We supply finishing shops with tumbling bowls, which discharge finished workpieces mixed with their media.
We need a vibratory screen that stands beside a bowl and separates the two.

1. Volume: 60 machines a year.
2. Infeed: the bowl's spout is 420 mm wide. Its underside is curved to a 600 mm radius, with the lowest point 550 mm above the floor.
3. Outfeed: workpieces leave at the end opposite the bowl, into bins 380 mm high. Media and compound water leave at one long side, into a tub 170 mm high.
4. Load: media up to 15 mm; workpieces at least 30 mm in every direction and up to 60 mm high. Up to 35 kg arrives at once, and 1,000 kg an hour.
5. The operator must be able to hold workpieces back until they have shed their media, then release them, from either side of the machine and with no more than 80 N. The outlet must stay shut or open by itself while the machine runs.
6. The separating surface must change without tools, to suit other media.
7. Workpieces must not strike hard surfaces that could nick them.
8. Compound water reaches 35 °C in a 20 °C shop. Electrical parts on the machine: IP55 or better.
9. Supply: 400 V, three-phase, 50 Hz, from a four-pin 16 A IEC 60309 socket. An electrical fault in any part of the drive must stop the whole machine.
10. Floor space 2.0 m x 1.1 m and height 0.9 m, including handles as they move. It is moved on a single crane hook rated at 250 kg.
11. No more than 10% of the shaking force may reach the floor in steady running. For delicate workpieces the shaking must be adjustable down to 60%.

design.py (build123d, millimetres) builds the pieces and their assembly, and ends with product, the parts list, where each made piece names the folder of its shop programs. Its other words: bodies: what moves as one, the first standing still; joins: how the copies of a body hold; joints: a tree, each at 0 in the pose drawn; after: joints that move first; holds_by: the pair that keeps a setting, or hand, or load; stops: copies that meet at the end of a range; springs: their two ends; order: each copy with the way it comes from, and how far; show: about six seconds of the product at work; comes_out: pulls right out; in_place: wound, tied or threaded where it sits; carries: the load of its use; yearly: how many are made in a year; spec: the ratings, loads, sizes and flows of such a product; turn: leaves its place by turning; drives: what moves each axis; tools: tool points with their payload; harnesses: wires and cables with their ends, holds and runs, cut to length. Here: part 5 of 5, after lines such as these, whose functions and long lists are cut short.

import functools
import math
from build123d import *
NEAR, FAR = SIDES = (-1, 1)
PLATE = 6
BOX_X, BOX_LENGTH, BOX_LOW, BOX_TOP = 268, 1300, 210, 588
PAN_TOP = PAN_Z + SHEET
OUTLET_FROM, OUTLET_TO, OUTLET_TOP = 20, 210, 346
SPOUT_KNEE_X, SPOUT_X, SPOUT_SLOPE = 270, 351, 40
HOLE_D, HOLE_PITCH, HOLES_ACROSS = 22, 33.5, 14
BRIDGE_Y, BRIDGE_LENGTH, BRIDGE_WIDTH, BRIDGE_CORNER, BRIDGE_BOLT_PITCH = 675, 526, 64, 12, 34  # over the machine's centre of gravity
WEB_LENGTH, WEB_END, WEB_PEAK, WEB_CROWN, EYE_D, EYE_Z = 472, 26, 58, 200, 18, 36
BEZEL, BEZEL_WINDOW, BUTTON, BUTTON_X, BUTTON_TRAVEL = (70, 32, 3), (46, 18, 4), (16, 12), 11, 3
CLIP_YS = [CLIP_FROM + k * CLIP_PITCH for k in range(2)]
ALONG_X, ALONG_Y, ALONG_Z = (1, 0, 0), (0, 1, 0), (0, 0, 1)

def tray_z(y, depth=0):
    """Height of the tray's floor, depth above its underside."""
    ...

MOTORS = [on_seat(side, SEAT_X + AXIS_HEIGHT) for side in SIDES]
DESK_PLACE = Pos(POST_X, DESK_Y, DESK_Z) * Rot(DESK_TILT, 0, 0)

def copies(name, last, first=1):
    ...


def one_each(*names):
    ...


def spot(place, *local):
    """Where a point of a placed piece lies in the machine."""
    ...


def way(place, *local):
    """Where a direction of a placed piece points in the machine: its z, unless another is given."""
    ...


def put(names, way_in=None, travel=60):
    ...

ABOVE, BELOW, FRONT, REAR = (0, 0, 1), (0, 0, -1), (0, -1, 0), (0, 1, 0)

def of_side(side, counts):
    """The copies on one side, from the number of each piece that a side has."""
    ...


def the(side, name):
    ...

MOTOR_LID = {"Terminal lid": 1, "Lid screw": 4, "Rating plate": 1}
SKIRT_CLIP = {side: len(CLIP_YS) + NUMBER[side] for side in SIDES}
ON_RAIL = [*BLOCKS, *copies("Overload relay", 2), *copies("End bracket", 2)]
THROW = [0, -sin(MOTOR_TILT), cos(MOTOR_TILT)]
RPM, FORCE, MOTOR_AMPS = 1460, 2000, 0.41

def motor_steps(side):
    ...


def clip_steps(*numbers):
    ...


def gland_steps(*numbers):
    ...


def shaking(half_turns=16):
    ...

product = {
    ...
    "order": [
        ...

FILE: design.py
        put(["@bridge"], ABOVE), put(copies("Washer M8", 4), ABOVE), put(copies("Lock washer M8", 4), ABOVE), put(copies("Bridge bolt", 4), ABOVE),
        *motor_steps(NEAR), *motor_steps(FAR), *clip_steps(*SKIRT_CLIP.values()),
        put(one_each("Starter base", "Starter seal", "Starter rail", "Breaker", "Earth terminal", "Stop button", "Start button"), way(DESK_PLACE)),
        put(copies("Starter screw", 4), way(DESK_PLACE, *BELOW), 20),
        {"group": "junction box", "steps": [
            put(one_each("Junction box", "Junction rail", "Junction seal")), *(put([copy], ALONG_X) for copy in ON_RAIL),
            *gland_steps(3, 4, 5), put(["Earth gland-1"], BELOW, 30)]},
        put(["@junction box"], ALONG_X), put(copies("Junction screw", 4), ALONG_X, 80),
        *(put([copy], ALONG_X, 80) for copy in one_each("Earth washer", "Earth screw")), put(["Earth nut-1"], (NEAR, 0, 0), 30),
        *gland_steps(1, 2, 6, 7), put(copies("Blanking plug", 2), way(DESK_PLACE, *REAR)),
        *clip_steps(*range(1, len(CLIP_YS) + 1)),
        put(one_each("Mains plug", "Earth pin") + copies("Phase pin", 3), ALONG_X),
        put(["Junction lid-1", *copies("Junction lid screw", 4)], ALONG_X), *(put(of_side(side, MOTOR_LID), (side, 0, 0)) for side in SIDES),
        put(one_each("Starter cover", "Starter bezel", "Button membrane") + copies("Case screw", 2), way(DESK_PLACE)),
    ],
    "show": [{"move": {"start button": BUTTON_TRAVEL}, "seconds": 0.4}, *shaking(),
             {"move": {"throw": 0, "start button": 0, "stop button": BUTTON_TRAVEL}, "seconds": 0.4}, {"move": {"stop button": 0}, "seconds": 0.3}],
    "spec": {
        "size": [1710, 945, 805],
        "grams": 180000,
        "volts": 400, "watts": 340, "ip": 55,  # the plug, away from the machine, has IP44
        "mates": [["Foot stud-1", "M10"], ["Motor seat-1", "M12"], ["Motor seat-2", "M12"], ["Mains plug-1", "IEC 60309 16 A"]],
        # Media and the water that comes with it: from the tray through the deck's holes, along the pan and out at the side.
        "flows": [{"of": "water", "bar": 0, "in": [0, BOX_LENGTH, tray_z(BOX_LENGTH, HOLE_D)],
                   "out": [-SPOUT_KNEE_X, (OUTLET_FROM + OUTLET_TO) / 2, (PAN_TOP + OUTLET_TOP) / 2], "bore": 20}],
        "loads": [*({"on": the(side, "Motor seat"), "newtons": FORCE, "way": THROW, "at": spot(motor)} for side, motor in zip(SIDES, MOTORS)),
                  {"on": "Bridge web-1", "newtons": 1800, "way": list(ABOVE), "at": [0, BRIDGE_Y, BOX_TOP + PLATE + EYE_Z]},  # the whole machine hangs from its eye
                  {"joint": "gate", "newtons": 200}],
    },
}
